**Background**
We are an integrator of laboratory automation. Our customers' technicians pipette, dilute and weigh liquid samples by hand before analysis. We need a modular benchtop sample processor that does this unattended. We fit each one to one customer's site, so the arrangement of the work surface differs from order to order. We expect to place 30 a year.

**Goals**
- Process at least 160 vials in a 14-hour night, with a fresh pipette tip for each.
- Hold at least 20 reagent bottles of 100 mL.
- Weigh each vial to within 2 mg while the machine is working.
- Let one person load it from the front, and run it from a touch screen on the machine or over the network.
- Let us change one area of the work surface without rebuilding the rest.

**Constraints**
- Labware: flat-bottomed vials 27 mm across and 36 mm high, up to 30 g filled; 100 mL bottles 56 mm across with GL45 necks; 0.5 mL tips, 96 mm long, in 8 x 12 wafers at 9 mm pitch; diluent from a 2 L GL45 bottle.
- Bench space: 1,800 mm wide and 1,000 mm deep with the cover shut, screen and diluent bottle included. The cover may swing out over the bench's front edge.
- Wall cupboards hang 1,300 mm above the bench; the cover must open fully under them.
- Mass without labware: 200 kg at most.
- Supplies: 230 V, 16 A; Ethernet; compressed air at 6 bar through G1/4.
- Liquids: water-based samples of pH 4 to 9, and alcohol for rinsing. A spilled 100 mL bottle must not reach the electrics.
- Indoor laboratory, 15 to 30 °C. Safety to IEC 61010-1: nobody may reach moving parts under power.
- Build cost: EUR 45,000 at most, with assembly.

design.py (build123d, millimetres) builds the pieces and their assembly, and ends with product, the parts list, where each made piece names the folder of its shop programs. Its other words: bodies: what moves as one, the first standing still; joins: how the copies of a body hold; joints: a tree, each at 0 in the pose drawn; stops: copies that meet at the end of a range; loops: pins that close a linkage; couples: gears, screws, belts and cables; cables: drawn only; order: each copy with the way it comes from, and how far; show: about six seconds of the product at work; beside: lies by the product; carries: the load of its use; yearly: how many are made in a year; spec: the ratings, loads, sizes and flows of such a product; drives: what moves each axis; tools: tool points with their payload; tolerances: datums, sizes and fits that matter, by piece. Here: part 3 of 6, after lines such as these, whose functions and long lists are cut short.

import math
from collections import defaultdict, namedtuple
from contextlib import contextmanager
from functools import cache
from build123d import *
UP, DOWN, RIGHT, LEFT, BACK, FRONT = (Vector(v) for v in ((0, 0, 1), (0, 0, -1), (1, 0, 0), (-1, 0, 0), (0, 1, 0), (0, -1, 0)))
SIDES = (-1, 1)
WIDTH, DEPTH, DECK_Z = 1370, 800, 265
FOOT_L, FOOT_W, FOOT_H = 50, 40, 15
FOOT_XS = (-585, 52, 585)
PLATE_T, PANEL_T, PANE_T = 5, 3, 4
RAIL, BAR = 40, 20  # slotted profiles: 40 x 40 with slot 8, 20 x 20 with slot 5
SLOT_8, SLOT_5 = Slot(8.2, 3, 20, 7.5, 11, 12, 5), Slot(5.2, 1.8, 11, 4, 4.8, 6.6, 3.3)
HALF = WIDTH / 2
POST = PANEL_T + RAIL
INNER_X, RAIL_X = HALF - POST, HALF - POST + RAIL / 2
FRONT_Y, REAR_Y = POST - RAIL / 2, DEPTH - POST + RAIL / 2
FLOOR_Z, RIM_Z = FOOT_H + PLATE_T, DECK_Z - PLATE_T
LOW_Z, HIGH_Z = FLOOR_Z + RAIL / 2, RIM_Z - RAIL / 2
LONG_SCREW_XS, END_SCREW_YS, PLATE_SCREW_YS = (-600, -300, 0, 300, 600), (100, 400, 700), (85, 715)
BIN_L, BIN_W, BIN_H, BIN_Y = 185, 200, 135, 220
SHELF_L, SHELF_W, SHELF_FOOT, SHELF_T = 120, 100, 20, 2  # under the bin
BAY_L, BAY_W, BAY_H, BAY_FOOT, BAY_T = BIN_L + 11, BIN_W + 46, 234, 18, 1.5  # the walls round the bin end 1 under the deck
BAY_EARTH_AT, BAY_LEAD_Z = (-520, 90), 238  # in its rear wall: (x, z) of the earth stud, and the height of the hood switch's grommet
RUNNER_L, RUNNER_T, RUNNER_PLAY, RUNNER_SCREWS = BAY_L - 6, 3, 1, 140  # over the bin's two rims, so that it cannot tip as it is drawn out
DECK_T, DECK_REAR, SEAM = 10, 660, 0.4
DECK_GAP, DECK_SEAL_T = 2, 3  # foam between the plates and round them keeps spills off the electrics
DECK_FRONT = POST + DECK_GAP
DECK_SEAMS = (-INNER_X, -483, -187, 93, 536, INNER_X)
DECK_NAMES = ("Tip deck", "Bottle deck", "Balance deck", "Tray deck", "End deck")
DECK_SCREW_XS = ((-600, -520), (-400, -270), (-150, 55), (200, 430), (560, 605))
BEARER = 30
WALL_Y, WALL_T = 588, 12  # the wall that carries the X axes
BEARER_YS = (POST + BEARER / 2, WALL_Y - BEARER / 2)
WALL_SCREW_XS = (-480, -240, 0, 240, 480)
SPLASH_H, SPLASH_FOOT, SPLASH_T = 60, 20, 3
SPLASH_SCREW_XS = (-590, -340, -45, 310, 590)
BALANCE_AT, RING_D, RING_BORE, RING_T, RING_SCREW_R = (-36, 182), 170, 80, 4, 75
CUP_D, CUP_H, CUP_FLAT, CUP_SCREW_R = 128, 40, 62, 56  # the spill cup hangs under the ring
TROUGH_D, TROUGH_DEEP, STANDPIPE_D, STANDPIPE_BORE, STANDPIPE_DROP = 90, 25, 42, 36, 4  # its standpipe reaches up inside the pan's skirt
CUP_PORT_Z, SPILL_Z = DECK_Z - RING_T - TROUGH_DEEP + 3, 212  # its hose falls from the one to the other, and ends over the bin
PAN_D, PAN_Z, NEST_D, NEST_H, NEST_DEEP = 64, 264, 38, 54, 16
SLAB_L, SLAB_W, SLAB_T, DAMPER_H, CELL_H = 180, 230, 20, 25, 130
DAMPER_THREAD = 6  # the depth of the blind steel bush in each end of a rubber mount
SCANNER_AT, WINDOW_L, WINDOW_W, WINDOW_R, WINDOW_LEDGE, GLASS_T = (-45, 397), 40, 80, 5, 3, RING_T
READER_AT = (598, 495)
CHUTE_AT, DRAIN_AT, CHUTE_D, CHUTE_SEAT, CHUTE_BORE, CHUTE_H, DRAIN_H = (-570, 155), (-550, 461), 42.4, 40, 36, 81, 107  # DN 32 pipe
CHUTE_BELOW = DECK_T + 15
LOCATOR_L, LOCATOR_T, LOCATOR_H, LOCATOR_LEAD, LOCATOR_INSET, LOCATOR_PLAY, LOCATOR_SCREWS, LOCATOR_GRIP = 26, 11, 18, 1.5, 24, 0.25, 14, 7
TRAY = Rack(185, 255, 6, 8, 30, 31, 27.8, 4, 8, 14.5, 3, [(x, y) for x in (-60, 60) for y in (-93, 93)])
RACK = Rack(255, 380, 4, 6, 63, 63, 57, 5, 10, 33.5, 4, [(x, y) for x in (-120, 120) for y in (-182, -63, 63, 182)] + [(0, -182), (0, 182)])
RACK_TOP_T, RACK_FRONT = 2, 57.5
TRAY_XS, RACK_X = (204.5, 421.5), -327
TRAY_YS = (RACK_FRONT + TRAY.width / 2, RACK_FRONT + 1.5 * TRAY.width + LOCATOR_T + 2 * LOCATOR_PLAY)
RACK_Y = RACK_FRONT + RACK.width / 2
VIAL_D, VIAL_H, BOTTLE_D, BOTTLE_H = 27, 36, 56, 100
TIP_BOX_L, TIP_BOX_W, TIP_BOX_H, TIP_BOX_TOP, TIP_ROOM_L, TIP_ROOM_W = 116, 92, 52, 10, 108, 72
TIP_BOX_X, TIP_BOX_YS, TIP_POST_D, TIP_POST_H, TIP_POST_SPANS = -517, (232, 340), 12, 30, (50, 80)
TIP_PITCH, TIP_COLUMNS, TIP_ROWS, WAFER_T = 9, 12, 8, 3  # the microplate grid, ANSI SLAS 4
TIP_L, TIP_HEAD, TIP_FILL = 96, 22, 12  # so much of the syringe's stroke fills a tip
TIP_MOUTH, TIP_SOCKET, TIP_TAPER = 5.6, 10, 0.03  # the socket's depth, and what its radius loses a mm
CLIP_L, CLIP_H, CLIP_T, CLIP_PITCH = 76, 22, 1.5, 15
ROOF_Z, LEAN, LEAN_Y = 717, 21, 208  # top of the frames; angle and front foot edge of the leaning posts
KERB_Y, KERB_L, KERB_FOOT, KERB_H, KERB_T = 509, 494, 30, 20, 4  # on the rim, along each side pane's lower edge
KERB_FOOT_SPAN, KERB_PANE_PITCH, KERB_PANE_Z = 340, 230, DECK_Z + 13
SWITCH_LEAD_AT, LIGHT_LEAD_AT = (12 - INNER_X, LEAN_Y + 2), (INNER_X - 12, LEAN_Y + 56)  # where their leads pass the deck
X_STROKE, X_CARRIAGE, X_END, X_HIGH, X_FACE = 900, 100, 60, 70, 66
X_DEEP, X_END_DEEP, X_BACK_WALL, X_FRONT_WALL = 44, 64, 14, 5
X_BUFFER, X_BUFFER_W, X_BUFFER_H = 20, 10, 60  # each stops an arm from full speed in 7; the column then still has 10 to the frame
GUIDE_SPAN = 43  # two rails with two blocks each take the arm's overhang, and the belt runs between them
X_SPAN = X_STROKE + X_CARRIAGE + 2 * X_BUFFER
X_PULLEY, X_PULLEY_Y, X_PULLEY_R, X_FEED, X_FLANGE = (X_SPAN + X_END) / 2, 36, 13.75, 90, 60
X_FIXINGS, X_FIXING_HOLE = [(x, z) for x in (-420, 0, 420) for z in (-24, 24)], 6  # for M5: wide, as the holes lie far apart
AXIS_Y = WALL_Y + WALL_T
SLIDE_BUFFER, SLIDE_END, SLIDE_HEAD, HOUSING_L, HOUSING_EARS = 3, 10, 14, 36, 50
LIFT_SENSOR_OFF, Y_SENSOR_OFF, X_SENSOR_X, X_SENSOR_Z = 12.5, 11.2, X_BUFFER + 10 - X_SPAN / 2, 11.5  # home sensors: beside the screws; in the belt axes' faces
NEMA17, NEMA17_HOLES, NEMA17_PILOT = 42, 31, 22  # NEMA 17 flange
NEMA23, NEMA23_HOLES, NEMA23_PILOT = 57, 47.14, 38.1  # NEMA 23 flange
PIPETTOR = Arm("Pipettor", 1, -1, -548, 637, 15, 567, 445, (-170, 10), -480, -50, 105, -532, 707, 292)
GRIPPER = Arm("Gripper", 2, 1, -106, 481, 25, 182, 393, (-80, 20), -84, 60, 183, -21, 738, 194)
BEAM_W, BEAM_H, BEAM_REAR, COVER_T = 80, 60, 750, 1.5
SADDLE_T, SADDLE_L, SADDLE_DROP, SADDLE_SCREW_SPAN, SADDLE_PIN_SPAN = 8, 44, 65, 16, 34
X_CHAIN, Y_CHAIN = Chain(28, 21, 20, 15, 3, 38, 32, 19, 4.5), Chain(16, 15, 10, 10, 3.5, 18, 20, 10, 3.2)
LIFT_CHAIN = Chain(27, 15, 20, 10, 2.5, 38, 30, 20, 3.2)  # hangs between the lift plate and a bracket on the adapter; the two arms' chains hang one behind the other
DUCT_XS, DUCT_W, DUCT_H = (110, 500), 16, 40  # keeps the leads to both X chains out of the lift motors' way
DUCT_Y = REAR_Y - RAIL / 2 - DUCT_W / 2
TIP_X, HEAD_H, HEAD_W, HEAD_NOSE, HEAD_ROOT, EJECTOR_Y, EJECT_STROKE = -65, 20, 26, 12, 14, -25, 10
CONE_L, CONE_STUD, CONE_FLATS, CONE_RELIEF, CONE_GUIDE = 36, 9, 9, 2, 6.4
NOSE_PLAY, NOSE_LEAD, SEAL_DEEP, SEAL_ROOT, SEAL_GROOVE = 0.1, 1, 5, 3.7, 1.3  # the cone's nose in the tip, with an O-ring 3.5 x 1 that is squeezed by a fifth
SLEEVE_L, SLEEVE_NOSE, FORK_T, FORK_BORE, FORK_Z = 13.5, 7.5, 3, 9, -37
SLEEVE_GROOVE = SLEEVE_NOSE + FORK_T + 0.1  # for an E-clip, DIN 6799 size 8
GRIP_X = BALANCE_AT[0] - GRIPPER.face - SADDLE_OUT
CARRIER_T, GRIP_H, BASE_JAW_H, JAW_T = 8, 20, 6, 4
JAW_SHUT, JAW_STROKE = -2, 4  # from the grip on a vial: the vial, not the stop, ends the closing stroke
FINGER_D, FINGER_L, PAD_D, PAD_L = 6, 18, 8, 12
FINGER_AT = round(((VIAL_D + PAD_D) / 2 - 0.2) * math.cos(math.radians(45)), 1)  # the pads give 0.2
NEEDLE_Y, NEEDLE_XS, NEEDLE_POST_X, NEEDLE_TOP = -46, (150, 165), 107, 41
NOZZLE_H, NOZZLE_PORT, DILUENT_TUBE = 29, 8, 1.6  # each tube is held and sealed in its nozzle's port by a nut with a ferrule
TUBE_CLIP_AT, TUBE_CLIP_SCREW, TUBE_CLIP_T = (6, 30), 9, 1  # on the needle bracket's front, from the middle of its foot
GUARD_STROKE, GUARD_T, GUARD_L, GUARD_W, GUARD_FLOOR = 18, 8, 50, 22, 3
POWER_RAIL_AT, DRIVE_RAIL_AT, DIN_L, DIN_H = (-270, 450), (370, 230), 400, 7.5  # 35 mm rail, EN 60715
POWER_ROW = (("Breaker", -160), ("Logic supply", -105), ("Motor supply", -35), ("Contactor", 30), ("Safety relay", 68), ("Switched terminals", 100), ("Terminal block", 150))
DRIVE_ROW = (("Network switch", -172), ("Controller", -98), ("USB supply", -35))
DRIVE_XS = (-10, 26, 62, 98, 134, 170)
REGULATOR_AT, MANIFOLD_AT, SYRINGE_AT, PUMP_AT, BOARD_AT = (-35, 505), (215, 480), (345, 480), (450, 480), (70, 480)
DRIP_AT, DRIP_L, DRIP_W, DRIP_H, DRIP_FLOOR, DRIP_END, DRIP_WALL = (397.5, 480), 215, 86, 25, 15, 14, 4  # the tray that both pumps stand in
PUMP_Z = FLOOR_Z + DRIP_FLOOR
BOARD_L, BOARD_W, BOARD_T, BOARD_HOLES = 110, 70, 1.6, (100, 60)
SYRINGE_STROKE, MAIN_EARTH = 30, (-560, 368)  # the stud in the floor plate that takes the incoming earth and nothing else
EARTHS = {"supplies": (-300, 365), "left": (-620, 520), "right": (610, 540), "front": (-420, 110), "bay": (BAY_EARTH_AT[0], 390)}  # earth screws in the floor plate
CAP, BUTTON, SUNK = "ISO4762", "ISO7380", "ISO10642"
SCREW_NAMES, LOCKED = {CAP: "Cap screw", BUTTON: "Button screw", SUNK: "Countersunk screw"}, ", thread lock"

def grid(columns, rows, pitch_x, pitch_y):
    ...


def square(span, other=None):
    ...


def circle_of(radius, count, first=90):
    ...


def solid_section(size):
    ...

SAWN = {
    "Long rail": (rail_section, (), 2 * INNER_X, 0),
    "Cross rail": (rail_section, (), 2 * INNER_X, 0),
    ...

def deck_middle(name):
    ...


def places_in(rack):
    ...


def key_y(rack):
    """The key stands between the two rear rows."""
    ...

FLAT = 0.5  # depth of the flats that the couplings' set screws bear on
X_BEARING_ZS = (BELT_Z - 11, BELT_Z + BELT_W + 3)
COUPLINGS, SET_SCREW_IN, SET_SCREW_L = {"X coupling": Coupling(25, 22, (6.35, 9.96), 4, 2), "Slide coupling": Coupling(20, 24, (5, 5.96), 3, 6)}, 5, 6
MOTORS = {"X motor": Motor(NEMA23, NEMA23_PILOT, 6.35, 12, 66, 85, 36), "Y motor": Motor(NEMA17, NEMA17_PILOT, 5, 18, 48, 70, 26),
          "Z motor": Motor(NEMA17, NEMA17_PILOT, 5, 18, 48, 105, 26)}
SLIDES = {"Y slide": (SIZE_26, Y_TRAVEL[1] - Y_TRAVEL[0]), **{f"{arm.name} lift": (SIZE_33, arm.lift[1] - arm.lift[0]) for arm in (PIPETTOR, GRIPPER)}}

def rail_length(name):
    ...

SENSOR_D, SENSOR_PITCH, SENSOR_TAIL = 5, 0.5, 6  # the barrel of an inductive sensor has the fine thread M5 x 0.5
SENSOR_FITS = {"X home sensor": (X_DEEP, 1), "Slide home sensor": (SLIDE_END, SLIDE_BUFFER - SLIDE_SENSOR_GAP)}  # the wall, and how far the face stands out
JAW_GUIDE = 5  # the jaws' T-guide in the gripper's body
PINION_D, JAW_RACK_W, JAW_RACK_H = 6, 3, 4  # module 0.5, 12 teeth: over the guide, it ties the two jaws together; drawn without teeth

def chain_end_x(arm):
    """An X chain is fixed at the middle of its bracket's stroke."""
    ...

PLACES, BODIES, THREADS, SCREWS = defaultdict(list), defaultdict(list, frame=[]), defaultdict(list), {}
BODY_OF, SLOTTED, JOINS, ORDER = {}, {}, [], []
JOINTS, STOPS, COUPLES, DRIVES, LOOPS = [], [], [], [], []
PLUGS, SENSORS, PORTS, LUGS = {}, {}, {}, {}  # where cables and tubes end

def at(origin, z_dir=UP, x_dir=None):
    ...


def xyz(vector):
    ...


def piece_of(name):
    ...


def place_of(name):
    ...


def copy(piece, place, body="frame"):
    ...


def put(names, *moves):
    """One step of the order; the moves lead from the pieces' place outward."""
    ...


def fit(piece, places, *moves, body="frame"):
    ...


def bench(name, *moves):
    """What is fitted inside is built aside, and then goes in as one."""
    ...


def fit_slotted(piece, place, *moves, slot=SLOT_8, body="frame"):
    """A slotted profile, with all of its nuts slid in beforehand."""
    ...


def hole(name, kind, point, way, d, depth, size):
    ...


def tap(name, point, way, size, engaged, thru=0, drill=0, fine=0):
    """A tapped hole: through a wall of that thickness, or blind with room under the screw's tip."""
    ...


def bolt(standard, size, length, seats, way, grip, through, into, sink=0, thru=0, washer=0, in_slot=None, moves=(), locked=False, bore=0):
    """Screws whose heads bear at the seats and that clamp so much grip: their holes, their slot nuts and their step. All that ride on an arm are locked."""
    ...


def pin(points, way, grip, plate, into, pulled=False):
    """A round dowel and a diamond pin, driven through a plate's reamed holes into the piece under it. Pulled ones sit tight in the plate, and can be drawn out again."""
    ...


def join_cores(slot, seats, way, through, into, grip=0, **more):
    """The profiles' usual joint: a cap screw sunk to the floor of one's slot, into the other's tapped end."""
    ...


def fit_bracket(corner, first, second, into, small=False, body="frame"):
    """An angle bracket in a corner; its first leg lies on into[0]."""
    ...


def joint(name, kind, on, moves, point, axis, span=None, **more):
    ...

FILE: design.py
def stops(name, span, mover, ends):
    STOPS.extend({"joint": name, "at": value, "between": [mover, end]} for value, end in zip(span, ends))


def drive(name, by, rated, peak, speed, brake=False):
    DRIVES.append({"joint": name, "by": by, "rated": rated, "peak": peak, "speed": speed, "brake": brake})


ALU, SHEET, PROFILE, POM = "aluminium 6061-T6", "aluminium 5052-H32", "aluminium 6063-T6", "acetal (POM)"
SILVER, GREY, BLACK, BLACK_PLASTIC = "aluminium", "#d3d7d8 paint", "#1d1f22 paint", "black plastic"
PANES = ("Front pane", "Rear wall", "Side pane", "Hood side pane", "Roof pane", "Hood top pane")
MADE = {
    **{name: (ALU if SAWN[name][0] is solid_section else PROFILE, SILVER) for name in SAWN},
    **{name: (SHEET, GREY) for name in ("Front panel", "Rear panel", "Left panel", "Right panel", "Rim", "Rear rim")},
    **{name: (SHEET, SILVER) for name in ("Floor plate", "Backing plate", "Bin shelf", "Bin bay", "Chain bracket", "Saddle bracket",
                                          "Pipettor lift chain bracket", "Gripper lift chain bracket")},
    **{name: (SHEET, BLACK) for name in ("Tray base", "Tray top", "Rack base", "Rack top", "Pipettor beam cover", "Gripper beam cover", "Beam floor")},
    **{name: ("PC", "#c4dde2 plastic" if name == "Rear wall" else "clear") for name in PANES},
    **{name: (ALU, SILVER) for name in (*DECK_NAMES, "Foot", "Axis wall", "Frame strut block", "Hood strut block", "Tip post", "Pipettor adapter",
                                        "Gripper adapter", "Column", "Pipettor lift plate", "Gripper lift plate", "Stop block", "Spine",
                                        "Ejector fork", "Jaw", "Needle bracket")},
    **{name: (ALU, BLACK) for name in ("Tray spacer", "Rack spacer", "Saddle", "Gripper carrier")},
    **{name: (POM, BLACK_PLASTIC) for name in ("Locator", "Tip holder", "Vial nest", "Drip guard", "Drip tray", "Spill cup")},
    **{name: ("stainless steel 304", "stainless steel") for name in ("Waste chute", "Draught ring", "Tip clip", "Finger")},
    **{name: ("stainless steel 316", "stainless steel") for name in ("Dosing head", "Tip cone", "Drain tube", "Drain funnel")},  # wetted
    "Ejector sleeve": (POM, "white plastic"), "Bottle holder": ("acrylic", "clear"),
    "Balance slab": ("mild steel S235", "zinc steel"), "Valve board": ("FR4", "green"),
}

# 1. Floor, bottom rails, posts and feet
floor = fit("Floor plate", Pos(0, DEPTH / 2, FOOT_H))
low_ends = {side: fit_slotted("Bottom end rail", at((side * RAIL_X, DEPTH / 2, LOW_Z), BACK, RIGHT * side)) for side in SIDES}
low_longs = {y: fit_slotted("Long rail", at((0, y, LOW_Z), RIGHT, BACK)) for y in (FRONT_Y, REAR_Y)}
floor_rail = fit_slotted("Cross rail", at((0, WALL_Y - RAIL / 2, LOW_Z), RIGHT, BACK))
for side in SIDES:
    join_cores(SLOT_8, [(side * (HALF - PANEL_T), WALL_Y - RAIL / 2, LOW_Z)], LEFT * side, [low_ends[side]], floor_rail)
front_posts = {side: fit("Front post", Pos(side * RAIL_X, FRONT_Y, (FLOOR_Z + RIM_Z) / 2) * Rot(0, 0, 45 + 45 * side)) for side in SIDES}
rear_posts = {side: fit_slotted("Rear post", Pos(side * RAIL_X, REAR_Y, (FLOOR_Z + ROOF_Z) / 2) * Rot(0, 0, 225 - 45 * side)) for side in SIDES}
for side in SIDES:
    bolt(SUNK, 6, 16, [(side * RAIL_X, y, FOOT_H) for y in PLATE_SCREW_YS], UP, PLATE_T, [floor], low_ends[side])
    for y, post in ((FRONT_Y, front_posts[side]), (REAR_Y, rear_posts[side])):
        bolt(SUNK, 6, 16, [(side * RAIL_X, y, FOOT_H)], UP, PLATE_T, [floor], post, in_slot=False)
for y, rail in (*low_longs.items(), (WALL_Y - RAIL / 2, floor_rail)):
    bolt(SUNK, 6, 16, [(x, y, FOOT_H) for x in LONG_SCREW_XS[1::2]], UP, PLATE_T, [floor], rail)
feet = {(x, y): copy("Foot", Pos(x, y, 0)) for y in low_longs for x in FOOT_XS}
put(feet.values(), DOWN * 30)
for (x, y), foot in feet.items():
    bolt(CAP, 6, 20, [(x, y, 0)], UP, FLOOR_Z - 9, [foot, floor], low_longs[y], sink=9)


# 2. Electrics, fluids, balance and bin shelf on the floor
def on_floor(piece, xy, holes, flange, place=Location()):
    name = fit(piece, Pos(*xy, FLOOR_Z) * place)
    bolt(BUTTON, 4, 6 if flange < 3 else 10, [(xy[0] + x, xy[1] + y, FLOOR_Z + flange) for x, y in holes], DOWN, flange, [name], floor, thru=PLATE_T)
    return name


def fit_earth_stud(sheet, point, inward, wall=PANEL_T, stud="Earth stud"):
    """A clinch stud, flush outside, with one earth lead's lug under a lock nut."""
    point = Vector(point)
    hole(sheet, "dowel", point, inward, 4, wall, 4)
    JOINS.append([fit(stud, at(point, inward), inward * -20), sheet, "press"])
    fit("Earth lug", at(point + inward * wall, inward), inward * 20)
    fit("Earth nut", at(point + inward * (wall + 1), inward), inward * 20)
    LUGS[piece_of(sheet)] = point + inward * (wall + 1)


def fit_panel_part(piece, point, outward, nut, wall=PANEL_T):
    fit(piece, at(point, outward), outward * 50)
    fit(nut, at(Vector(point) - outward * wall, -outward), outward * -50)


def fit_x_chain_end(point, seat, thru=0):
    end = fit("X chain end", Pos(point), body=BODY_OF[seat])
    seats = [Vector(point) + (side * X_CHAIN.screws / 2, 0, X_CHAIN.floor) for side in SIDES]
    bolt(SUNK, 4, 10, seats, DOWN, X_CHAIN.floor, [end], seat, thru=thru, moves=[UP * 30])


for (x, y), row in ((POWER_RAIL_AT, POWER_ROW), (DRIVE_RAIL_AT, (*DRIVE_ROW, *[("Stepper drive", along) for along in DRIVE_XS]))):
    rail = on_floor("Mounting rail", (x, y), grid(3, 1, DIN_L / 2 - 8, 0), 1)
    modules = [copy(piece, Pos(x + along, y, FLOOR_Z + DIN_H)) for piece, along in row]
    put(modules)
    JOINS.extend([module, rail, "snap"] for module in modules)
fit("Earth lug", [Pos(*xy, FLOOR_Z) for xy in EARTHS.values()])  # the coats are masked under every lug, and in the deck's countersinks
bolt(BUTTON, 4, 6, [(*xy, FLOOR_Z + 1) for xy in EARTHS.values()], DOWN, 1, [], floor, thru=PLATE_T)
fit_earth_stud(floor, (*MAIN_EARTH, FOOT_H), UP, PLATE_T, "Main earth stud")
for arm in (PIPETTOR, GRIPPER):
    fit_x_chain_end((chain_end_x(arm), REAR_Y, FLOOR_Z + RAIL), low_longs[REAR_Y])
JOINS.append([fit("Wiring duct", Pos(sum(DUCT_XS) / 2, DUCT_Y, FLOOR_Z)), floor, "glue"])
on_floor("Filter regulator", REGULATOR_AT, grid(2, 1, 56, 0), 5)
on_floor("Valve manifold", MANIFOLD_AT, grid(2, 1, 86, 0), 5)
drip_tray = fit("Drip tray", Pos(*DRIP_AT, FLOOR_Z))
bolt(CAP, 4, 25, [(DRIP_AT[0] + x, DRIP_AT[1] + y, FLOOR_Z + DRIP_H) for x, y in square(DRIP_L - DRIP_END, 50)], DOWN, DRIP_H - 5, [drip_tray], floor, sink=5, thru=PLATE_T)
syringe, plunger = copy("Syringe pump", Pos(*SYRINGE_AT, PUMP_Z)), copy("Syringe plunger", Pos(*SYRINGE_AT, PUMP_Z), "plunger")
put([syringe, plunger])
for unit, (x, y) in ((syringe, SYRINGE_AT), (fit("Diluent pump", Pos(*PUMP_AT, PUMP_Z)), PUMP_AT)):
    bolt(BUTTON, 4, 14, [(x + 30 * side, y, PUMP_Z + 5) for side in SIDES], DOWN, 5, [unit], drip_tray)
leak_sensor = fit("Leak sensor", Pos(*DRIP_AT, PUMP_Z))
bolt(BUTTON, 4, 20, [(DRIP_AT[0], DRIP_AT[1] + 12 * side, PUMP_Z + 12) for side in SIDES], DOWN, 12, [leak_sensor], drip_tray)
joint("syringe", "slide", "frame", "plunger", (SYRINGE_AT[0], SYRINGE_AT[1] - 26, PUMP_Z + 60), DOWN, (0, SYRINGE_STROKE))
stops("syringe", (0, SYRINGE_STROKE), plunger, (syringe, syringe))
drive("syringe", [syringe, plunger], 60, 90, 25)
on_floor("Bin shelf", (BIN_L / 2 - HALF + 22, BIN_Y), grid(1, 2, 0, SHELF_W + SHELF_FOOT + 4), SHELF_T, at((0, 0, 0), RIGHT, BACK))
BAY_X, BAY_REAR = BAY_L + PANEL_T + 1 - HALF, BIN_Y + BAY_W / 2
BAY_LEAD, SPILL_OUTLET = Vector(SWITCH_LEAD_AT[0], BAY_REAR, BAY_LEAD_Z), Vector(BAY_X, BALANCE_AT[1], SPILL_Z)
with bench("bin bay"):
    bay = fit("Bin bay", Pos(BAY_X, BIN_Y, FLOOR_Z))
    fit_earth_stud(bay, (BAY_EARTH_AT[0], BAY_REAR - BAY_T, BAY_EARTH_AT[1]), BACK, BAY_T)
    hole(bay, "clearance", BAY_LEAD, FRONT, 9, BAY_T, 9)
    JOINS.append([fit("Bay grommet", at(BAY_LEAD, BACK), BACK * 20), bay, "snap"])
    hole(bay, "clearance", SPILL_OUTLET, LEFT, 16.3, BAY_T, 16)
    fit_panel_part("Waste outlet", SPILL_OUTLET, RIGHT, "Panel nut M16", BAY_T)
    for side in SIDES:
        corner = Vector(BAY_X - BAY_L + RUNNER_L / 2, BIN_Y + side * (BAY_W / 2 - BAY_T), LOW_Z + RAIL / 2 + BIN_H + RUNNER_PLAY)
        runner = fit("Bin runner", at(corner, LEFT * side, FRONT * side), FRONT * side * 20)
        bolt(BUTTON, 4, 6, [corner + (way * RUNNER_SCREWS / 2, side * BAY_T, 12) for way in SIDES], FRONT * side, BAY_T, [bay], runner, thru=RUNNER_T)
bolt(BUTTON, 4, 6, [(BAY_X - 11, BIN_Y + y, FLOOR_Z + BAY_T) for y in (-85, 0, 85)], DOWN, BAY_T, [bay], floor, thru=PLATE_T)
board_holes = [(BOARD_AT[0] + x, BOARD_AT[1] + y) for x, y in square(*BOARD_HOLES)]
fit("Tray spacer", [Pos(*xy, FLOOR_Z) for xy in board_holes])
fit("Valve board", Pos(*BOARD_AT, FLOOR_Z + TRAY.spacer_h))
bolt(BUTTON, 3, 20, [(*xy, FLOOR_Z + TRAY.spacer_h + BOARD_T) for xy in board_holes], DOWN, TRAY.spacer_h + BOARD_T, [], floor, thru=PLATE_T)

SLAB_Z = FLOOR_Z + DAMPER_H
dampers = {(BALANCE_AT[0] + x, BALANCE_AT[1] + y): copy("Damper", Pos(BALANCE_AT[0] + x, BALANCE_AT[1] + y, FLOOR_Z)) for x, y in square(SLAB_L - 36, SLAB_W - 36)}
put(dampers.values())
for xy, damper in dampers.items():
    bolt(SUNK, 6, 10, [(*xy, FOOT_H)], UP, PLATE_T, [floor], damper, thru=DAMPER_THREAD)
with bench("balance", UP * 250):
    slab = fit("Balance slab", Pos(*BALANCE_AT, SLAB_Z))
    cell = fit("Weigh cell", Pos(*BALANCE_AT, SLAB_Z + SLAB_T))
    bolt(CAP, 6, 30, [(BALANCE_AT[0] + x, BALANCE_AT[1] + y, SLAB_Z) for x, y in square(80, 130)], UP, SLAB_T, [slab], cell)
for xy, damper in dampers.items():
    bolt(CAP, 6, 25, [(*xy, SLAB_Z + SLAB_T)], DOWN, SLAB_T, [slab], damper, thru=DAMPER_THREAD)
CELL_TOP = SLAB_Z + SLAB_T + CELL_H
JOINS.append([fit("Draught sleeve", Pos(*BALANCE_AT, CELL_TOP), UP * 80), cell, "glue"])

# 3. Top rails with the deck's bearers, and the rim
with bench("top frame"):
    front_rail = fit_slotted("Long rail", at((0, FRONT_Y, HIGH_Z), RIGHT, BACK))
    bearers = [fit("Front bearer", at((0, BEARER_YS[0], HIGH_Z), RIGHT, BACK))]
    bolt(CAP, 6, 40, [(x, POST + BEARER, HIGH_Z) for x in (-330, -30, 330)], FRONT, BEARER, bearers, front_rail)
    DECK_EARTH = Vector(EARTHS["front"][0], POST + BEARER, HIGH_Z)
    fit("Earth lug", at(DECK_EARTH, BACK), BACK * 20)
    bolt(BUTTON, 4, 8, [DECK_EARTH + BACK], FRONT, 1, [], bearers[0])
    high_ends = {side: fit_slotted(piece, at((side * RAIL_X, DEPTH / 2, HIGH_Z), BACK, RIGHT), RIGHT * side * 60) for side, piece in zip(SIDES, ("Left top rail", "Right top rail"))}
    bearers.append(fit("Rear bearer", at((0, BEARER_YS[1], HIGH_Z), RIGHT, BACK)))
    for side in SIDES:
        for y, bearer in zip(BEARER_YS, bearers):
            join_cores(SLOT_8, [(side * (HALF - PANEL_T), y, HIGH_Z)], LEFT * side, [high_ends[side]], bearer)
high_longs = {FRONT_Y: front_rail, REAR_Y: fit_slotted("Long rail", at((0, REAR_Y, HIGH_Z), RIGHT, BACK))}
for side in SIDES:
    fit_bracket((side * RAIL_X, DEPTH - POST, RIM_Z - RAIL), FRONT, DOWN, (high_ends[side], rear_posts[side]))
    fit_bracket((side * INNER_X, REAR_Y, RIM_Z - RAIL), LEFT * side, DOWN, (high_longs[REAR_Y], rear_posts[side]))
rim = fit("Rim", Pos(0, DEPTH / 2, RIM_Z), UP * 500)
for side in SIDES:
    bolt(SUNK, 6, 16, [(side * RAIL_X, y, DECK_Z) for y in PLATE_SCREW_YS], DOWN, PLATE_T, [rim], high_ends[side])
    bolt(SUNK, 6, 16, [(side * RAIL_X, FRONT_Y, DECK_Z)], DOWN, PLATE_T, [rim], front_posts[side])
rear_rim = fit("Rear rim", Pos(0, REAR_Y, RIM_Z))
for (y, rail), strip in zip(high_longs.items(), (rim, rear_rim)):
    bolt(SUNK, 6, 16, [(x, y, DECK_Z) for x in LONG_SCREW_XS], DOWN, PLATE_T, [strip], rail)
kerbs = {}
for side in SIDES:  # bedded in silicone, so that no spill runs down the end panels
    kerb = kerbs[side] = fit("Pane kerb", at((side * (HALF - PANEL_T), KERB_Y, DECK_Z), BACK * side, LEFT * side))
    bolt(CAP, 6, 20, [(side * RAIL_X, KERB_Y + way * KERB_FOOT_SPAN / 2, DECK_Z + KERB_T) for way in SIDES], DOWN, KERB_T + PLATE_T, [kerb, rim], high_ends[side])

# 4. The axis wall with both X axes
def fit_sensor(axis, place, unit, piece="Slide home sensor", tapped=SLIDE_END):
    """A home sensor, screwed through the unit from outside until its hexagon seats."""
    way = Plane(place).z_dir
    seat = place.position + way * SENSOR_FITS[piece][0]
    tap(unit, seat, -way, SENSOR_D, 0, thru=tapped, fine=SENSOR_PITCH)
    fit(piece, place, way * 70, body=BODY_OF[unit])
    SENSORS[axis] = seat + way * SENSOR_TAIL


def fit_motor(piece, place, axis, unit, coupling, window, plugs_turn=0):
    """A motor is pushed onto its unit with the coupling on; the second set screw goes in through a window."""
    motor, size, frame, body = MOTORS[piece], COUPLINGS[coupling], Plane(place), BODY_OF[unit]
    way, on_motor = frame.z_dir, frame.from_local_coords

    def fit_set_screw(end):
        middle = on_motor((0, 0, size.off_motor + (SET_SCREW_IN, size.length - SET_SCREW_IN)[end]))
        tap(hub, middle + window * size.outer / 2, -window, size.screw, 0, thru=size.outer / 2)
        fit(f"Set screw M{size.screw}x{SET_SCREW_L}{LOCKED}", at(middle + window * (size.bores[end] / 2 - FLAT + SET_SCREW_L), window), window * 40, body=f"{axis} motor")

    with bench(f"{axis} motor with coupling", way * -40):
        case, rotor = copy(piece, place, body), copy(f"{piece} rotor", place, f"{axis} motor")
        PLUGS[axis] = place * Rot(0, 0, plugs_turn) * Pos(motor.flange / 2, 0, -motor.length)
        put([case, rotor, copy(f"{piece} plugs", PLUGS[axis], body)])
        hub = fit(coupling, at(on_motor((0, 0, size.off_motor)), way, window), way * 30, body=f"{axis} motor")
        fit_set_screw(0)
        if motor.flange == NEMA17:
            housing = fit("Square coupling housing" if piece == "Y motor" else "Coupling housing", place, way * 40, body=body)
            bolt(CAP, 3, 8, [on_motor((x, y, 5)) for x, y in square(NEMA17_HOLES)], -way, 5, [housing], case, moves=[way * 50])
    if motor.flange == NEMA17:
        bolt(CAP, 4, 10, [on_motor((0, side * HOUSING_EARS / 2, HOUSING_L - 5)) for side in SIDES], way, 5, [housing], unit)
    else:
        bolt(CAP, 4, 12, [on_motor((x, y, -5)) for x, y in square(NEMA23_HOLES)], way, 5, [case], unit, locked=True)
    fit_set_screw(1)
    return case, rotor


def fit_x_axis(arm):
    name, carriage_body = f"X{arm.number}", f"{arm.name} carriage"
    place = Pos(arm.axis_x, AXIS_Y, arm.axis_z) * Rot(0, 90 + 90 * arm.side, 0)
    profile, belt = copy("X axis profile", place), copy("X toothed belt", place)
    carriage = copy("X guide carriage", Pos(arm.carriage_x - arm.axis_x, 0, 0) * place, carriage_body)
    pulley, idler = copy("X drive pulley", place * Pos(-X_PULLEY, X_PULLEY_Y, 0), f"{name} motor"), copy("X idler pulley", place * Pos(X_PULLEY, X_PULLEY_Y, 0), f"{name} idler")
    buffers = [copy("X buffer", at((arm.axis_x + end * X_SPAN / 2, AXIS_Y + X_END_DEEP - X_BUFFER_W / 2, arm.axis_z), LEFT * end, UP)) for end in SIDES]
    put([profile, belt, carriage, pulley, idler, *buffers, *[copy("X guide rail", place * Pos(0, 0, side * GUIDE_SPAN / 2)) for side in SIDES],
         *[copy("X pulley bearing", place * Pos(end * X_PULLEY, X_PULLEY_Y, z)) for end in SIDES for z in X_BEARING_ZS]], BACK * 80)
    JOINS.extend([buffer, profile, "glue"] for buffer in buffers)
    fit_sensor(name, place * at((X_SENSOR_X, X_DEEP, X_SENSOR_Z), FRONT), profile, "X home sensor", X_BACK_WALL)
    flange = place * Pos(-X_PULLEY, X_PULLEY_Y, X_FLANGE) * Rot(180, 0, 0)
    case, rotor = fit_motor("X motor", flange, name, profile, "X coupling", BACK)
    span, other = [arm.axis_x + end * X_STROKE / 2 - arm.carriage_x for end in SIDES], GRIPPER if arm is PIPETTOR else PIPETTOR
    parked = {f"X{other.number}": other.axis_x + other.side * X_STROKE / 2 - other.carriage_x}  # the arms cannot pass each other: the controller keeps them apart
    joint(name, "slide", "frame", carriage_body, (arm.carriage_x, AXIS_Y + 50, arm.axis_z), RIGHT, span, after=parked)
    stops(name, span, carriage, buffers)
    for part, shaft in (("motor", pulley), ("idler", idler)):
        joint(f"{name} {part}", "hinge", "frame", f"{name} {part}", place_of(shaft).position, DOWN)
    COUPLES.append({"follows": f"{name} motor", "drive": name, "ratio": 360 / X_FEED, "between": [pulley, carriage], "belt": belt})
    COUPLES.append({"follows": f"{name} idler", "drive": f"{name} motor", "between": [idler, pulley], "belt": belt})
    drive(name, [case, rotor], 60, 95, 800)
    return profile, carriage


with bench("X axes", BACK * 7, UP * 260):
    wall = fit("Axis wall", at((0, AXIS_Y, 0), FRONT, RIGHT))
    CARRIAGES = {}
    for arm in (PIPETTOR, GRIPPER):
        with bench(f"X{arm.number} axis", BACK * 80):
            profile, CARRIAGES[arm.name] = fit_x_axis(arm)
        bolt(CAP, 5, 20, [(arm.axis_x + x, WALL_Y, arm.axis_z + z) for x, z in X_FIXINGS], BACK, WALL_T, [wall], profile, locked=True, bore=X_FIXING_HOLE)
bolt(CAP, 6, 20, [(x, AXIS_Y, LOW_Z) for x in WALL_SCREW_XS], FRONT, WALL_T, [wall], floor_rail, moves=[BACK * 100])
bolt(CAP, 6, 20, [(x, AXIS_Y, HIGH_Z) for x in WALL_SCREW_XS], FRONT, WALL_T, [wall], bearers[1])


# 5. The deck
def fit_tip_holder(y, deck):
    posts = [(TIP_BOX_X + u, y + v) for u, v in square(*TIP_POST_SPANS)]
    fit("Tip post", [Pos(*xy, DECK_Z) for xy in posts])
    with bench(f"tip holder {len(PLACES['Tip holder']) + 1}"):
        holder, face = fit("Tip holder", Pos(TIP_BOX_X, y, TIP_BOX_Z)), Vector(TIP_BOX_X, y - TIP_BOX_W / 2, TIP_BOX_Z + TIP_BOX_H - CLIP_H / 2)
        clip = fit("Tip clip", at(face, FRONT, RIGHT), FRONT * 20)
        bolt(BUTTON, 3, 8, [face + (u, -CLIP_T, -4) for u, _ in grid(5, 1, CLIP_PITCH, 0)], BACK, CLIP_T, [clip], holder, thru=(TIP_BOX_W - TIP_ROOM_W) / 2)
    bolt(CAP, 4, 50, [(*xy, DECK_Z - DECK_T) for xy in posts], UP, DECK_T + TIP_POST_H, [deck], holder)
    return holder


def fit_draught_ring(deck):
    """The ring is bedded in silicone; the spill cup hangs under it, and takes its hose before the next deck plate goes on."""
    with bench("draught ring"):
        ring, cup = fit("Draught ring", Pos(*BALANCE_AT, DECK_Z - RING_T)), fit("Spill cup", Pos(*BALANCE_AT, DECK_Z - RING_T), DOWN * 30)
        bolt(SUNK, 3, 12, [(BALANCE_AT[0] + x, BALANCE_AT[1] + y, DECK_Z) for x, y in circle_of(CUP_SCREW_R, 4)], DOWN, RING_T, [ring], cup)
    bolt(SUNK, 3, 8, [(BALANCE_AT[0] + x, BALANCE_AT[1] + y, DECK_Z) for x, y in circle_of(RING_SCREW_R, 4)], DOWN, RING_T, [ring], deck, thru=DECK_T - RING_T, locked=True)
    tap(cup, CUP_PORT, RIGHT, 8, 10, drill=CUP_FLAT - TROUGH_D / 2 + 1)
    fit("Hose barb", at(CUP_PORT, LEFT), LEFT * 20)


TIP_BOX_Z, CUP_PORT = DECK_Z + TIP_POST_H, Vector(BALANCE_AT[0] - CUP_FLAT, BALANCE_AT[1], CUP_PORT_Z)
JOINS.append([fit("Front deck seal", Pos(0, POST, DECK_Z) * Rot(0, 0, 90)), rim, "glue"])
for side in SIDES:
    JOINS.append([fit("Deck seal", Pos(side * INNER_X, (DECK_FRONT + DECK_REAR) / 2, DECK_Z) * Rot(0, 0, 90 + 90 * side)), rim, "glue"])
decks = {}
for name, xs, seam in reversed(list(zip(DECK_NAMES, DECK_SCREW_XS, DECK_SEAMS[1:]))):  # from the right: the tip holders overhang the bottle deck
    with bench(name.lower()):
        deck = decks[name] = fit(name, Pos(deck_middle(name)))
        if name != DECK_NAMES[-1]:
            JOINS.append([fit("Deck seal", Pos(seam - DECK_GAP / 2, deck_middle(name).Y, DECK_Z), RIGHT * 20), deck, "glue"])
        if lead_at := {"Tip deck": SWITCH_LEAD_AT, "End deck": LIGHT_LEAD_AT}.get(name):
            JOINS.append([fit("Deck grommet", Pos(*lead_at, DECK_Z)), deck, "snap"])
        if name == "Tip deck":
            holders = [fit_tip_holder(y, deck) for y in TIP_BOX_YS]
        if name == "Balance deck":
            fit_draught_ring(deck)
            JOINS.append([fit("Reader glass", Pos(*SCANNER_AT, DECK_Z), UP * 20), deck, "glue"])  # bedded in silicone
            reader = fit("Code reader", Pos(*SCANNER_AT, DECK_Z - DECK_T - 45), DOWN * 60)
            bolt(SUNK, 4, 16, [(SCANNER_AT[0], SCANNER_AT[1] + side * (WINDOW_W / 2 + 9), DECK_Z) for side in SIDES], DOWN, DECK_T, [deck], reader)
        if name == "End deck":
            reader = fit("RFID reader", Pos(*READER_AT, DECK_Z))
            bolt(BUTTON, 4, 16, [(READER_AT[0], READER_AT[1] + side * 30, DECK_Z - DECK_T) for side in SIDES], UP, DECK_T, [deck], reader)
    for y, bearer in zip(BEARER_YS, bearers):
        bolt(SUNK, 5, 20, [(x, y, DECK_Z) for x in xs], DOWN, DECK_T, [deck], bearer)
splash = fit("Splash wall", at((0, DECK_REAR - SPLASH_FOOT, DECK_Z), RIGHT, BACK))
for x, name in zip(SPLASH_SCREW_XS, DECK_NAMES):
    bolt(BUTTON, 4, 10, [(x, DECK_REAR - 8, DECK_Z + SPLASH_T)], DOWN, SPLASH_T, [splash], decks[name], thru=DECK_T, locked=True)
pan = fit("Balance pan", Pos(*BALANCE_AT, PAN_Z))
JOINS.extend([[pan, cell, "rests"], [fit("Vial nest", Pos(*BALANCE_AT, PAN_Z)), pan, "rests"]])
JOINS.append([fit("Waste chute", Pos(*CHUTE_AT, DECK_Z)), decks["Tip deck"], "rests"])
with bench("drain", UP * 80):  # bedded in silicone; a hose falls from it to the outlet, and nothing electric stands under either
    drain = fit("Drain tube", Pos(*DRAIN_AT, DECK_Z))
    JOINS.extend([[fit("Drain funnel", Pos(*DRAIN_AT, DECK_Z - CHUTE_BELOW), DOWN * 20), drain, "weld"], [drain, decks["Tip deck"], "glue"]])


def fit_locators(rack, x, ys, deck):
    """Two locators at each corner of each rack in a column, and a key under it; racks behind one another share their locators. All their holes are blind, as the electrics stand below."""
    off, end, flank = LOCATOR_T / 2 + LOCATOR_PLAY, rack.length / 2 - LOCATOR_INSET, rack.width / 2 - LOCATOR_INSET
    rows = [ys[0] - rack.width / 2 - off, *[y + rack.width / 2 + off for y in ys]]
    places = [Pos(x + side * end, y, DECK_Z) for y in rows for side in SIDES]
    places += [Pos(x + side * (rack.length / 2 + off), y + way * flank, DECK_Z) * Rot(0, 0, 90) for y in ys for side in SIDES for way in SIDES]
    for locator in fit("Locator", places):
        bolt(CAP, 3, 12, [(place_of(locator) * Pos(side * LOCATOR_SCREWS / 2, 0, LOCATOR_H)).position for side in SIDES], DOWN, LOCATOR_GRIP, [locator], deck, sink=LOCATOR_H - LOCATOR_GRIP)
    keys = [Vector(x, y + key_y(rack), DECK_Z) for y in ys]
    fit("Tray spacer", [Pos(key) for key in keys])
    bolt(BUTTON, 3, 20, [key + UP * TRAY.spacer_h for key in keys], DOWN, TRAY.spacer_h, [], deck)


def fit_rack(rack, name, x, y, deck):
    """Base, spacers and top, screwed together; gives the base and the places of what stands on it."""
    base = fit(f"{name} base", Pos(x, y, DECK_Z))
    z = DECK_Z + rack.base_t
    fit(f"{name} spacer", [Pos(x + u, y + v, z) for u, v in rack.posts])
    top, grip = fit(f"{name} top", Pos(x, y, z + rack.spacer_h)), rack.spacer_h + RACK_TOP_T
    bolt(BUTTON, rack.screw, int(grip + rack.base_t - 0.5), [(x + u, y + v, z + grip) for u, v in rack.posts], DOWN, grip, [top], base, thru=rack.base_t)
    JOINS.append([base, deck, "rests"])
    return base, [Pos(x + u, y + v, z) for u, v in places_in(rack)]


for x in TRAY_XS:
    fit_locators(TRAY, x, TRAY_YS, decks["Tray deck"])
    for y in TRAY_YS:
        with bench(f"vial tray {len(PLACES['Tray base']) + 1}"):
            base, places = fit_rack(TRAY, "Tray", x, y, decks["Tray deck"])
            JOINS.extend([vial, base, "rests"] for vial in fit("Vial", places))
fit_locators(RACK, RACK_X, [RACK_Y], decks["Bottle deck"])
with bench("bottle rack"):
    base, places = fit_rack(RACK, "Rack", RACK_X, RACK_Y, decks["Bottle deck"])
    bottles = fit("Bottle", places[-RACK.columns:])
    JOINS.extend([bottle, base, "rests"] for bottle in bottles)
    for bottle in bottles[:3]:
        JOINS.append([fit("Pouring ring", place_of(bottle) * Pos(0, 0, BOTTLE_H)), bottle, "rests"])

for y, holder in zip(TIP_BOX_YS, holders):
    wafer = fit("Tip wafer", Pos(TIP_BOX_X, y, TIP_BOX_Z + TIP_BOX_H))
    JOINS.append([wafer, holder, "rests"])
rim_z = TIP_BOX_Z + TIP_BOX_H + WAFER_T + TIP_HEAD
JOINS.extend([tip, wafer, "rests"] for tip in fit("Tip", [Pos(TIP_BOX_X + u, TIP_BOX_YS[1] + v, rim_z) for u, v in grid(TIP_COLUMNS, TIP_ROWS, TIP_PITCH, TIP_PITCH)], UP * 85))


# 6. The arms
def slide_parts(name, family, place, position, fixed, moving, turning):
    """The copies of one ball-screw slide, with its block so far along the rail: rail, block, screw, buffers and the rest."""
    size, length = SLIDES[name][0], rail_length(name)
    axis = place * Pos(size.axis, 0, 0)
    buffers = [copy(f"{family} buffer", axis * Pos(0, 0, z), fixed) for z in (0, length - SLIDE_BUFFER)]
    rest = [copy(f"{family} bearing pair", axis * Pos(0, 0, -SLIDE_HEAD), fixed), copy(f"{family} floating bearing", axis * Pos(0, 0, length + 2), fixed)]
    rail = copy(f"{name} rail", place, fixed)
    JOINS.extend([buffer, rail, "glue"] for buffer in buffers)
    return rail, copy(f"{family} block", place * Pos(0, 0, position), moving), copy(f"{name} ball screw", axis, turning), buffers, rest


def fit_port(name, part, point, outward, drill=0, piece="Air fitting"):
    tap(part, point, -outward, 5, 4, drill=drill)
    fit(piece, at(point, outward), outward * 20, body=BODY_OF[part])
    PORTS[name] = point + outward * 6


def fit_y_chain_end(point, sheet):
    end = fit("Y chain end", at(point, UP, BACK), UP * 20, body=BODY_OF[sheet])
    bolt(BUTTON, 3, 5, [Vector(point) + (0, side * Y_CHAIN.screws / 2, -COVER_T) for side in SIDES], UP, COVER_T, [sheet], end, thru=Y_CHAIN.floor)


def fit_lift_chain_end(point, way, seat, thru=0):
    end = fit("Lift chain end", at(point, way, UP), way * 20, body=BODY_OF[seat])
    seats = [Vector(point) + way * LIFT_CHAIN.floor + UP * side * LIFT_CHAIN.screws / 2 for side in SIDES]
    bolt(SUNK, 3, 6 if thru else 8, seats, -way, LIFT_CHAIN.floor, [end], seat, thru=thru, moves=[way * 25])


def fit_dosing_head(foot, saddle, body):
    head = fit("Dosing head", Pos(foot), DOWN * 30, body=body)
    pin([foot + (0, side * SADDLE_PIN_SPAN / 2, -HEAD_H) for side in SIDES], UP, HEAD_H, head, saddle)
    bolt(CAP, 4, 20, [foot + (0, side * SADDLE_SCREW_SPAN / 2, -HEAD_H) for side in SIDES], UP, HEAD_H / 2, [head], saddle, sink=HEAD_H / 2)
    seat, port, middle = foot + (TIP_X, 0, -HEAD_H), foot + (TIP_X, HEAD_W / 2, -8), foot + (TIP_X, EJECTOR_Y, 0)
    rim = seat + DOWN * (CONE_L - TIP_SOCKET)
    hole(head, "counterbore", seat, UP, 7, CONE_RELIEF, 6)  # squeezes the O-ring by a fifth
    hole(head, "countersink", seat, UP, 7.6, 0.3, 7)
    tap(head, seat, UP, 6, CONE_STUD, drill=14)
    with bench("tip cone", DOWN * 20):
        cone = fit("Tip cone", Pos(seat), body=body)
        fit("Cone seal", Pos(seat + UP * 1.1), UP * 15, body=body)
        seal = fit("Tip seal", Pos(rim + DOWN * SEAL_DEEP), DOWN * 10, body=body)
    fit_port("pipette", head, port, BACK, drill=HEAD_W / 2, piece="Liquid fitting")
    cylinder, piston = copy("Ejector cylinder", Pos(middle), body), copy("Ejector piston", Pos(middle), "ejector")
    put([cylinder, piston], FRONT * 30)
    fit_port("ejector", cylinder, middle + (12, 0, -12), RIGHT)
    bolt(CAP, 3, 30, [middle + (side * 8, -12, -5) for side in SIDES], BACK, 24, [cylinder], head)
    with bench("ejector fork", DOWN * 35):
        fork = fit("Ejector fork", Pos(foot + (TIP_X, 0, FORK_Z)), body="ejector")
        sleeve = fit("Ejector sleeve", Pos(foot + (TIP_X, 0, FORK_Z - SLEEVE_NOSE)), DOWN * 20, body="ejector")
        JOINS.append([fit("Sleeve clip", place_of(sleeve) * Pos(0, 0, SLEEVE_GROOVE), LEFT * 20, body="ejector"), sleeve, "snap"])
    bolt(BUTTON, 3, 8, [middle + UP * FORK_Z], UP, FORK_T, [fork], piston)
    tip = fit("Tip", Pos(rim), DOWN * 20, body="tip")
    joint("tip", "slide", body, "tip", rim, DOWN, (0, 30), comes_out=True, holds_by=[tip, seal])
    stops("tip", (0,), tip, (cone,))
    joint("ejector", "slide", body, "ejector", middle, DOWN, (0, EJECT_STROKE))
    stops("ejector", (0, EJECT_STROKE), piston, (cylinder, cylinder))
    drive("ejector", [cylinder, piston], 55, 60, 50)
    return {"on": cone, "at": xyz(seat + DOWN * CONE_L), "payload_kg": 0.05}


def fit_gripper(foot, saddle, body):
    under, centre = foot + DOWN * CARRIER_T, foot + (GRIP_X, 0, -CARRIER_T)
    carrier = fit("Gripper carrier", Pos(foot), DOWN * 30, body=body)
    pin([under + BACK * side * SADDLE_PIN_SPAN / 2 for side in SIDES], UP, CARRIER_T, carrier, saddle)
    bolt(CAP, 4, 16, [under + (0, side * SADDLE_SCREW_SPAN / 2, 0) for side in SIDES], UP, CARRIER_T, [carrier], saddle)
    gripper = copy("Gripper body", Pos(centre), body)
    bases = {side: copy("Base jaw", Pos(centre + (side * FINGER_AT, 0, -GRIP_H)) * Rot(0, 0, 90 - 90 * side), jaw) for side, jaw in zip(SIDES, ("left jaw", "right jaw"))}
    pinion = copy("Jaw pinion", Pos(centre + UP * (JAW_GUIDE - GRIP_H)), "jaw pinion")
    put([gripper, *bases.values(), pinion], DOWN * 30)
    fit_port("jaws", gripper, centre + (-30, 0, -8), LEFT)
    bolt(BUTTON, 4, 16, [centre + (x, y, CARRIER_T) for x, y in square(40, 16)], DOWN, CARRIER_T, [carrier], gripper)
    for side, base in bases.items():
        name, seat = BODY_OF[base], place_of(base).position + DOWN * (BASE_JAW_H + JAW_T)
        with bench(f"{name} with fingers", DOWN * 30):
            jaw = fit("Jaw", Pos(seat), body=name)
            for way in SIDES:
                root = seat + BACK * way * FINGER_AT
                finger = fit("Finger", Pos(root + DOWN * FINGER_L), DOWN * 20, body=name)
                bolt(BUTTON, 3, 8, [root + UP * JAW_T], DOWN, JAW_T, [jaw], finger)
                pad = fit("Finger pad", Pos(root + DOWN * FINGER_L), DOWN * 20, body=name)
                JOINS.append([pad, finger, "press"])
        bolt(SUNK, 3, 8, [seat + BACK * way * 4 for way in SIDES], UP, JAW_T, [jaw], base)
        joint(name, "slide", body, name, seat, RIGHT * side, side > 0 and (JAW_SHUT, JAW_STROKE))
    stops("right jaw", (JAW_SHUT, JAW_STROKE), bases[1], (gripper, gripper))
    drive("right jaw", [gripper, bases[1]], 60, 68, 30)  # for both jaws together
    joint("jaw pinion", "hinge", body, "jaw pinion", place_of(pinion).position, DOWN)
    feed = math.pi * PINION_D / 360
    COUPLES.append({"follows": "jaw pinion", "drive": "right jaw", "ratio": 1 / feed, "between": [pinion, bases[1]], "unit": True})
    COUPLES.append({"follows": "left jaw", "drive": "jaw pinion", "ratio": feed, "between": [bases[-1], pinion], "unit": True})
    post = foot + (NEEDLE_POST_X, NEEDLE_Y, 0)
    bracket = fit("Needle bracket", at(post, FRONT, RIGHT), FRONT * 30, body=body)
    bolt(CAP, 3, 30, [post + (side * 5, 0, NEEDLE_TOP) for side in SIDES], DOWN, 24, [bracket], carrier, sink=NEEDLE_TOP - 24, thru=CARRIER_T)
    for x in NEEDLE_XS:
        tap(bracket, foot + (x, NEEDLE_Y, NEEDLE_TOP), DOWN, 6, 8, drill=26)
    fit("Diluent needle", [Pos(foot + (x, NEEDLE_Y, NEEDLE_TOP)) for x in NEEDLE_XS], body=body)
    fit("Ferrule nut", [Pos(foot + (x, NEEDLE_Y, NEEDLE_TOP + NOZZLE_H - NOZZLE_PORT)) for x in NEEDLE_XS], UP * 20, body=body)
    clip_seat = post + (TUBE_CLIP_AT[0], -GUARD_W / 2, TUBE_CLIP_AT[1])
    clip = fit("Tube clip", at(clip_seat, FRONT, RIGHT), FRONT * 20, body=body)
    bolt(BUTTON, 3, 6, [clip_seat + (TUBE_CLIP_SCREW, -TUBE_CLIP_T, 0)], BACK, TUBE_CLIP_T, [clip], bracket)
    slide = under + (NEEDLE_POST_X + 8, NEEDLE_Y, 0)
    cylinder, table = copy("Guard cylinder", Pos(slide), body), copy("Guard table", Pos(slide), "drip guard")
    put([cylinder, table], FRONT * 60)
    fit_port("drip guard", cylinder, slide + (-10, 7, -6), LEFT)
    bolt(CAP, 3, 16, [slide + (-5, y, -12) for y in (-8, 22)], UP, 12, [cylinder], carrier, thru=CARRIER_T)
    guard = fit("Drip guard", Pos(slide + (12 + GUARD_L / 2, 0, -6 - GUARD_T)), DOWN * 20, body="drip guard")
    bolt(CAP, 3, 12, [slide + (18, side * 5, -6 - GUARD_T) for side in SIDES], UP, GUARD_T, [guard], table, thru=5.5)
    joint("drip guard", "slide", body, "drip guard", slide, BACK, (0, GUARD_STROKE))
    stops("drip guard", (0, GUARD_STROKE), table, (cylinder, cylinder))
    drive("drip guard", [cylinder, table], 14, 16, 100)
    bottom = centre + DOWN * (GRIP_H + BASE_JAW_H + JAW_T + 1 + VIAL_H)
    with bench("filled vial", DOWN * 25):
        vial = fit("Vial", Pos(bottom), body="vial")
        JOINS.append([fit("Sample", Pos(bottom + UP * 1.2), body="vial"), vial, "rests"])
    joint("vial", "slide", body, "vial", bottom, DOWN, (-1, 30), comes_out=True, holds_by=[pad, vial], after={"right jaw": JAW_STROKE})
    stops("vial", (-1,), vial, (jaw,))
    return {"on": gripper, "at": xyz(centre + DOWN * GRIP_H), "payload_kg": 0.3}
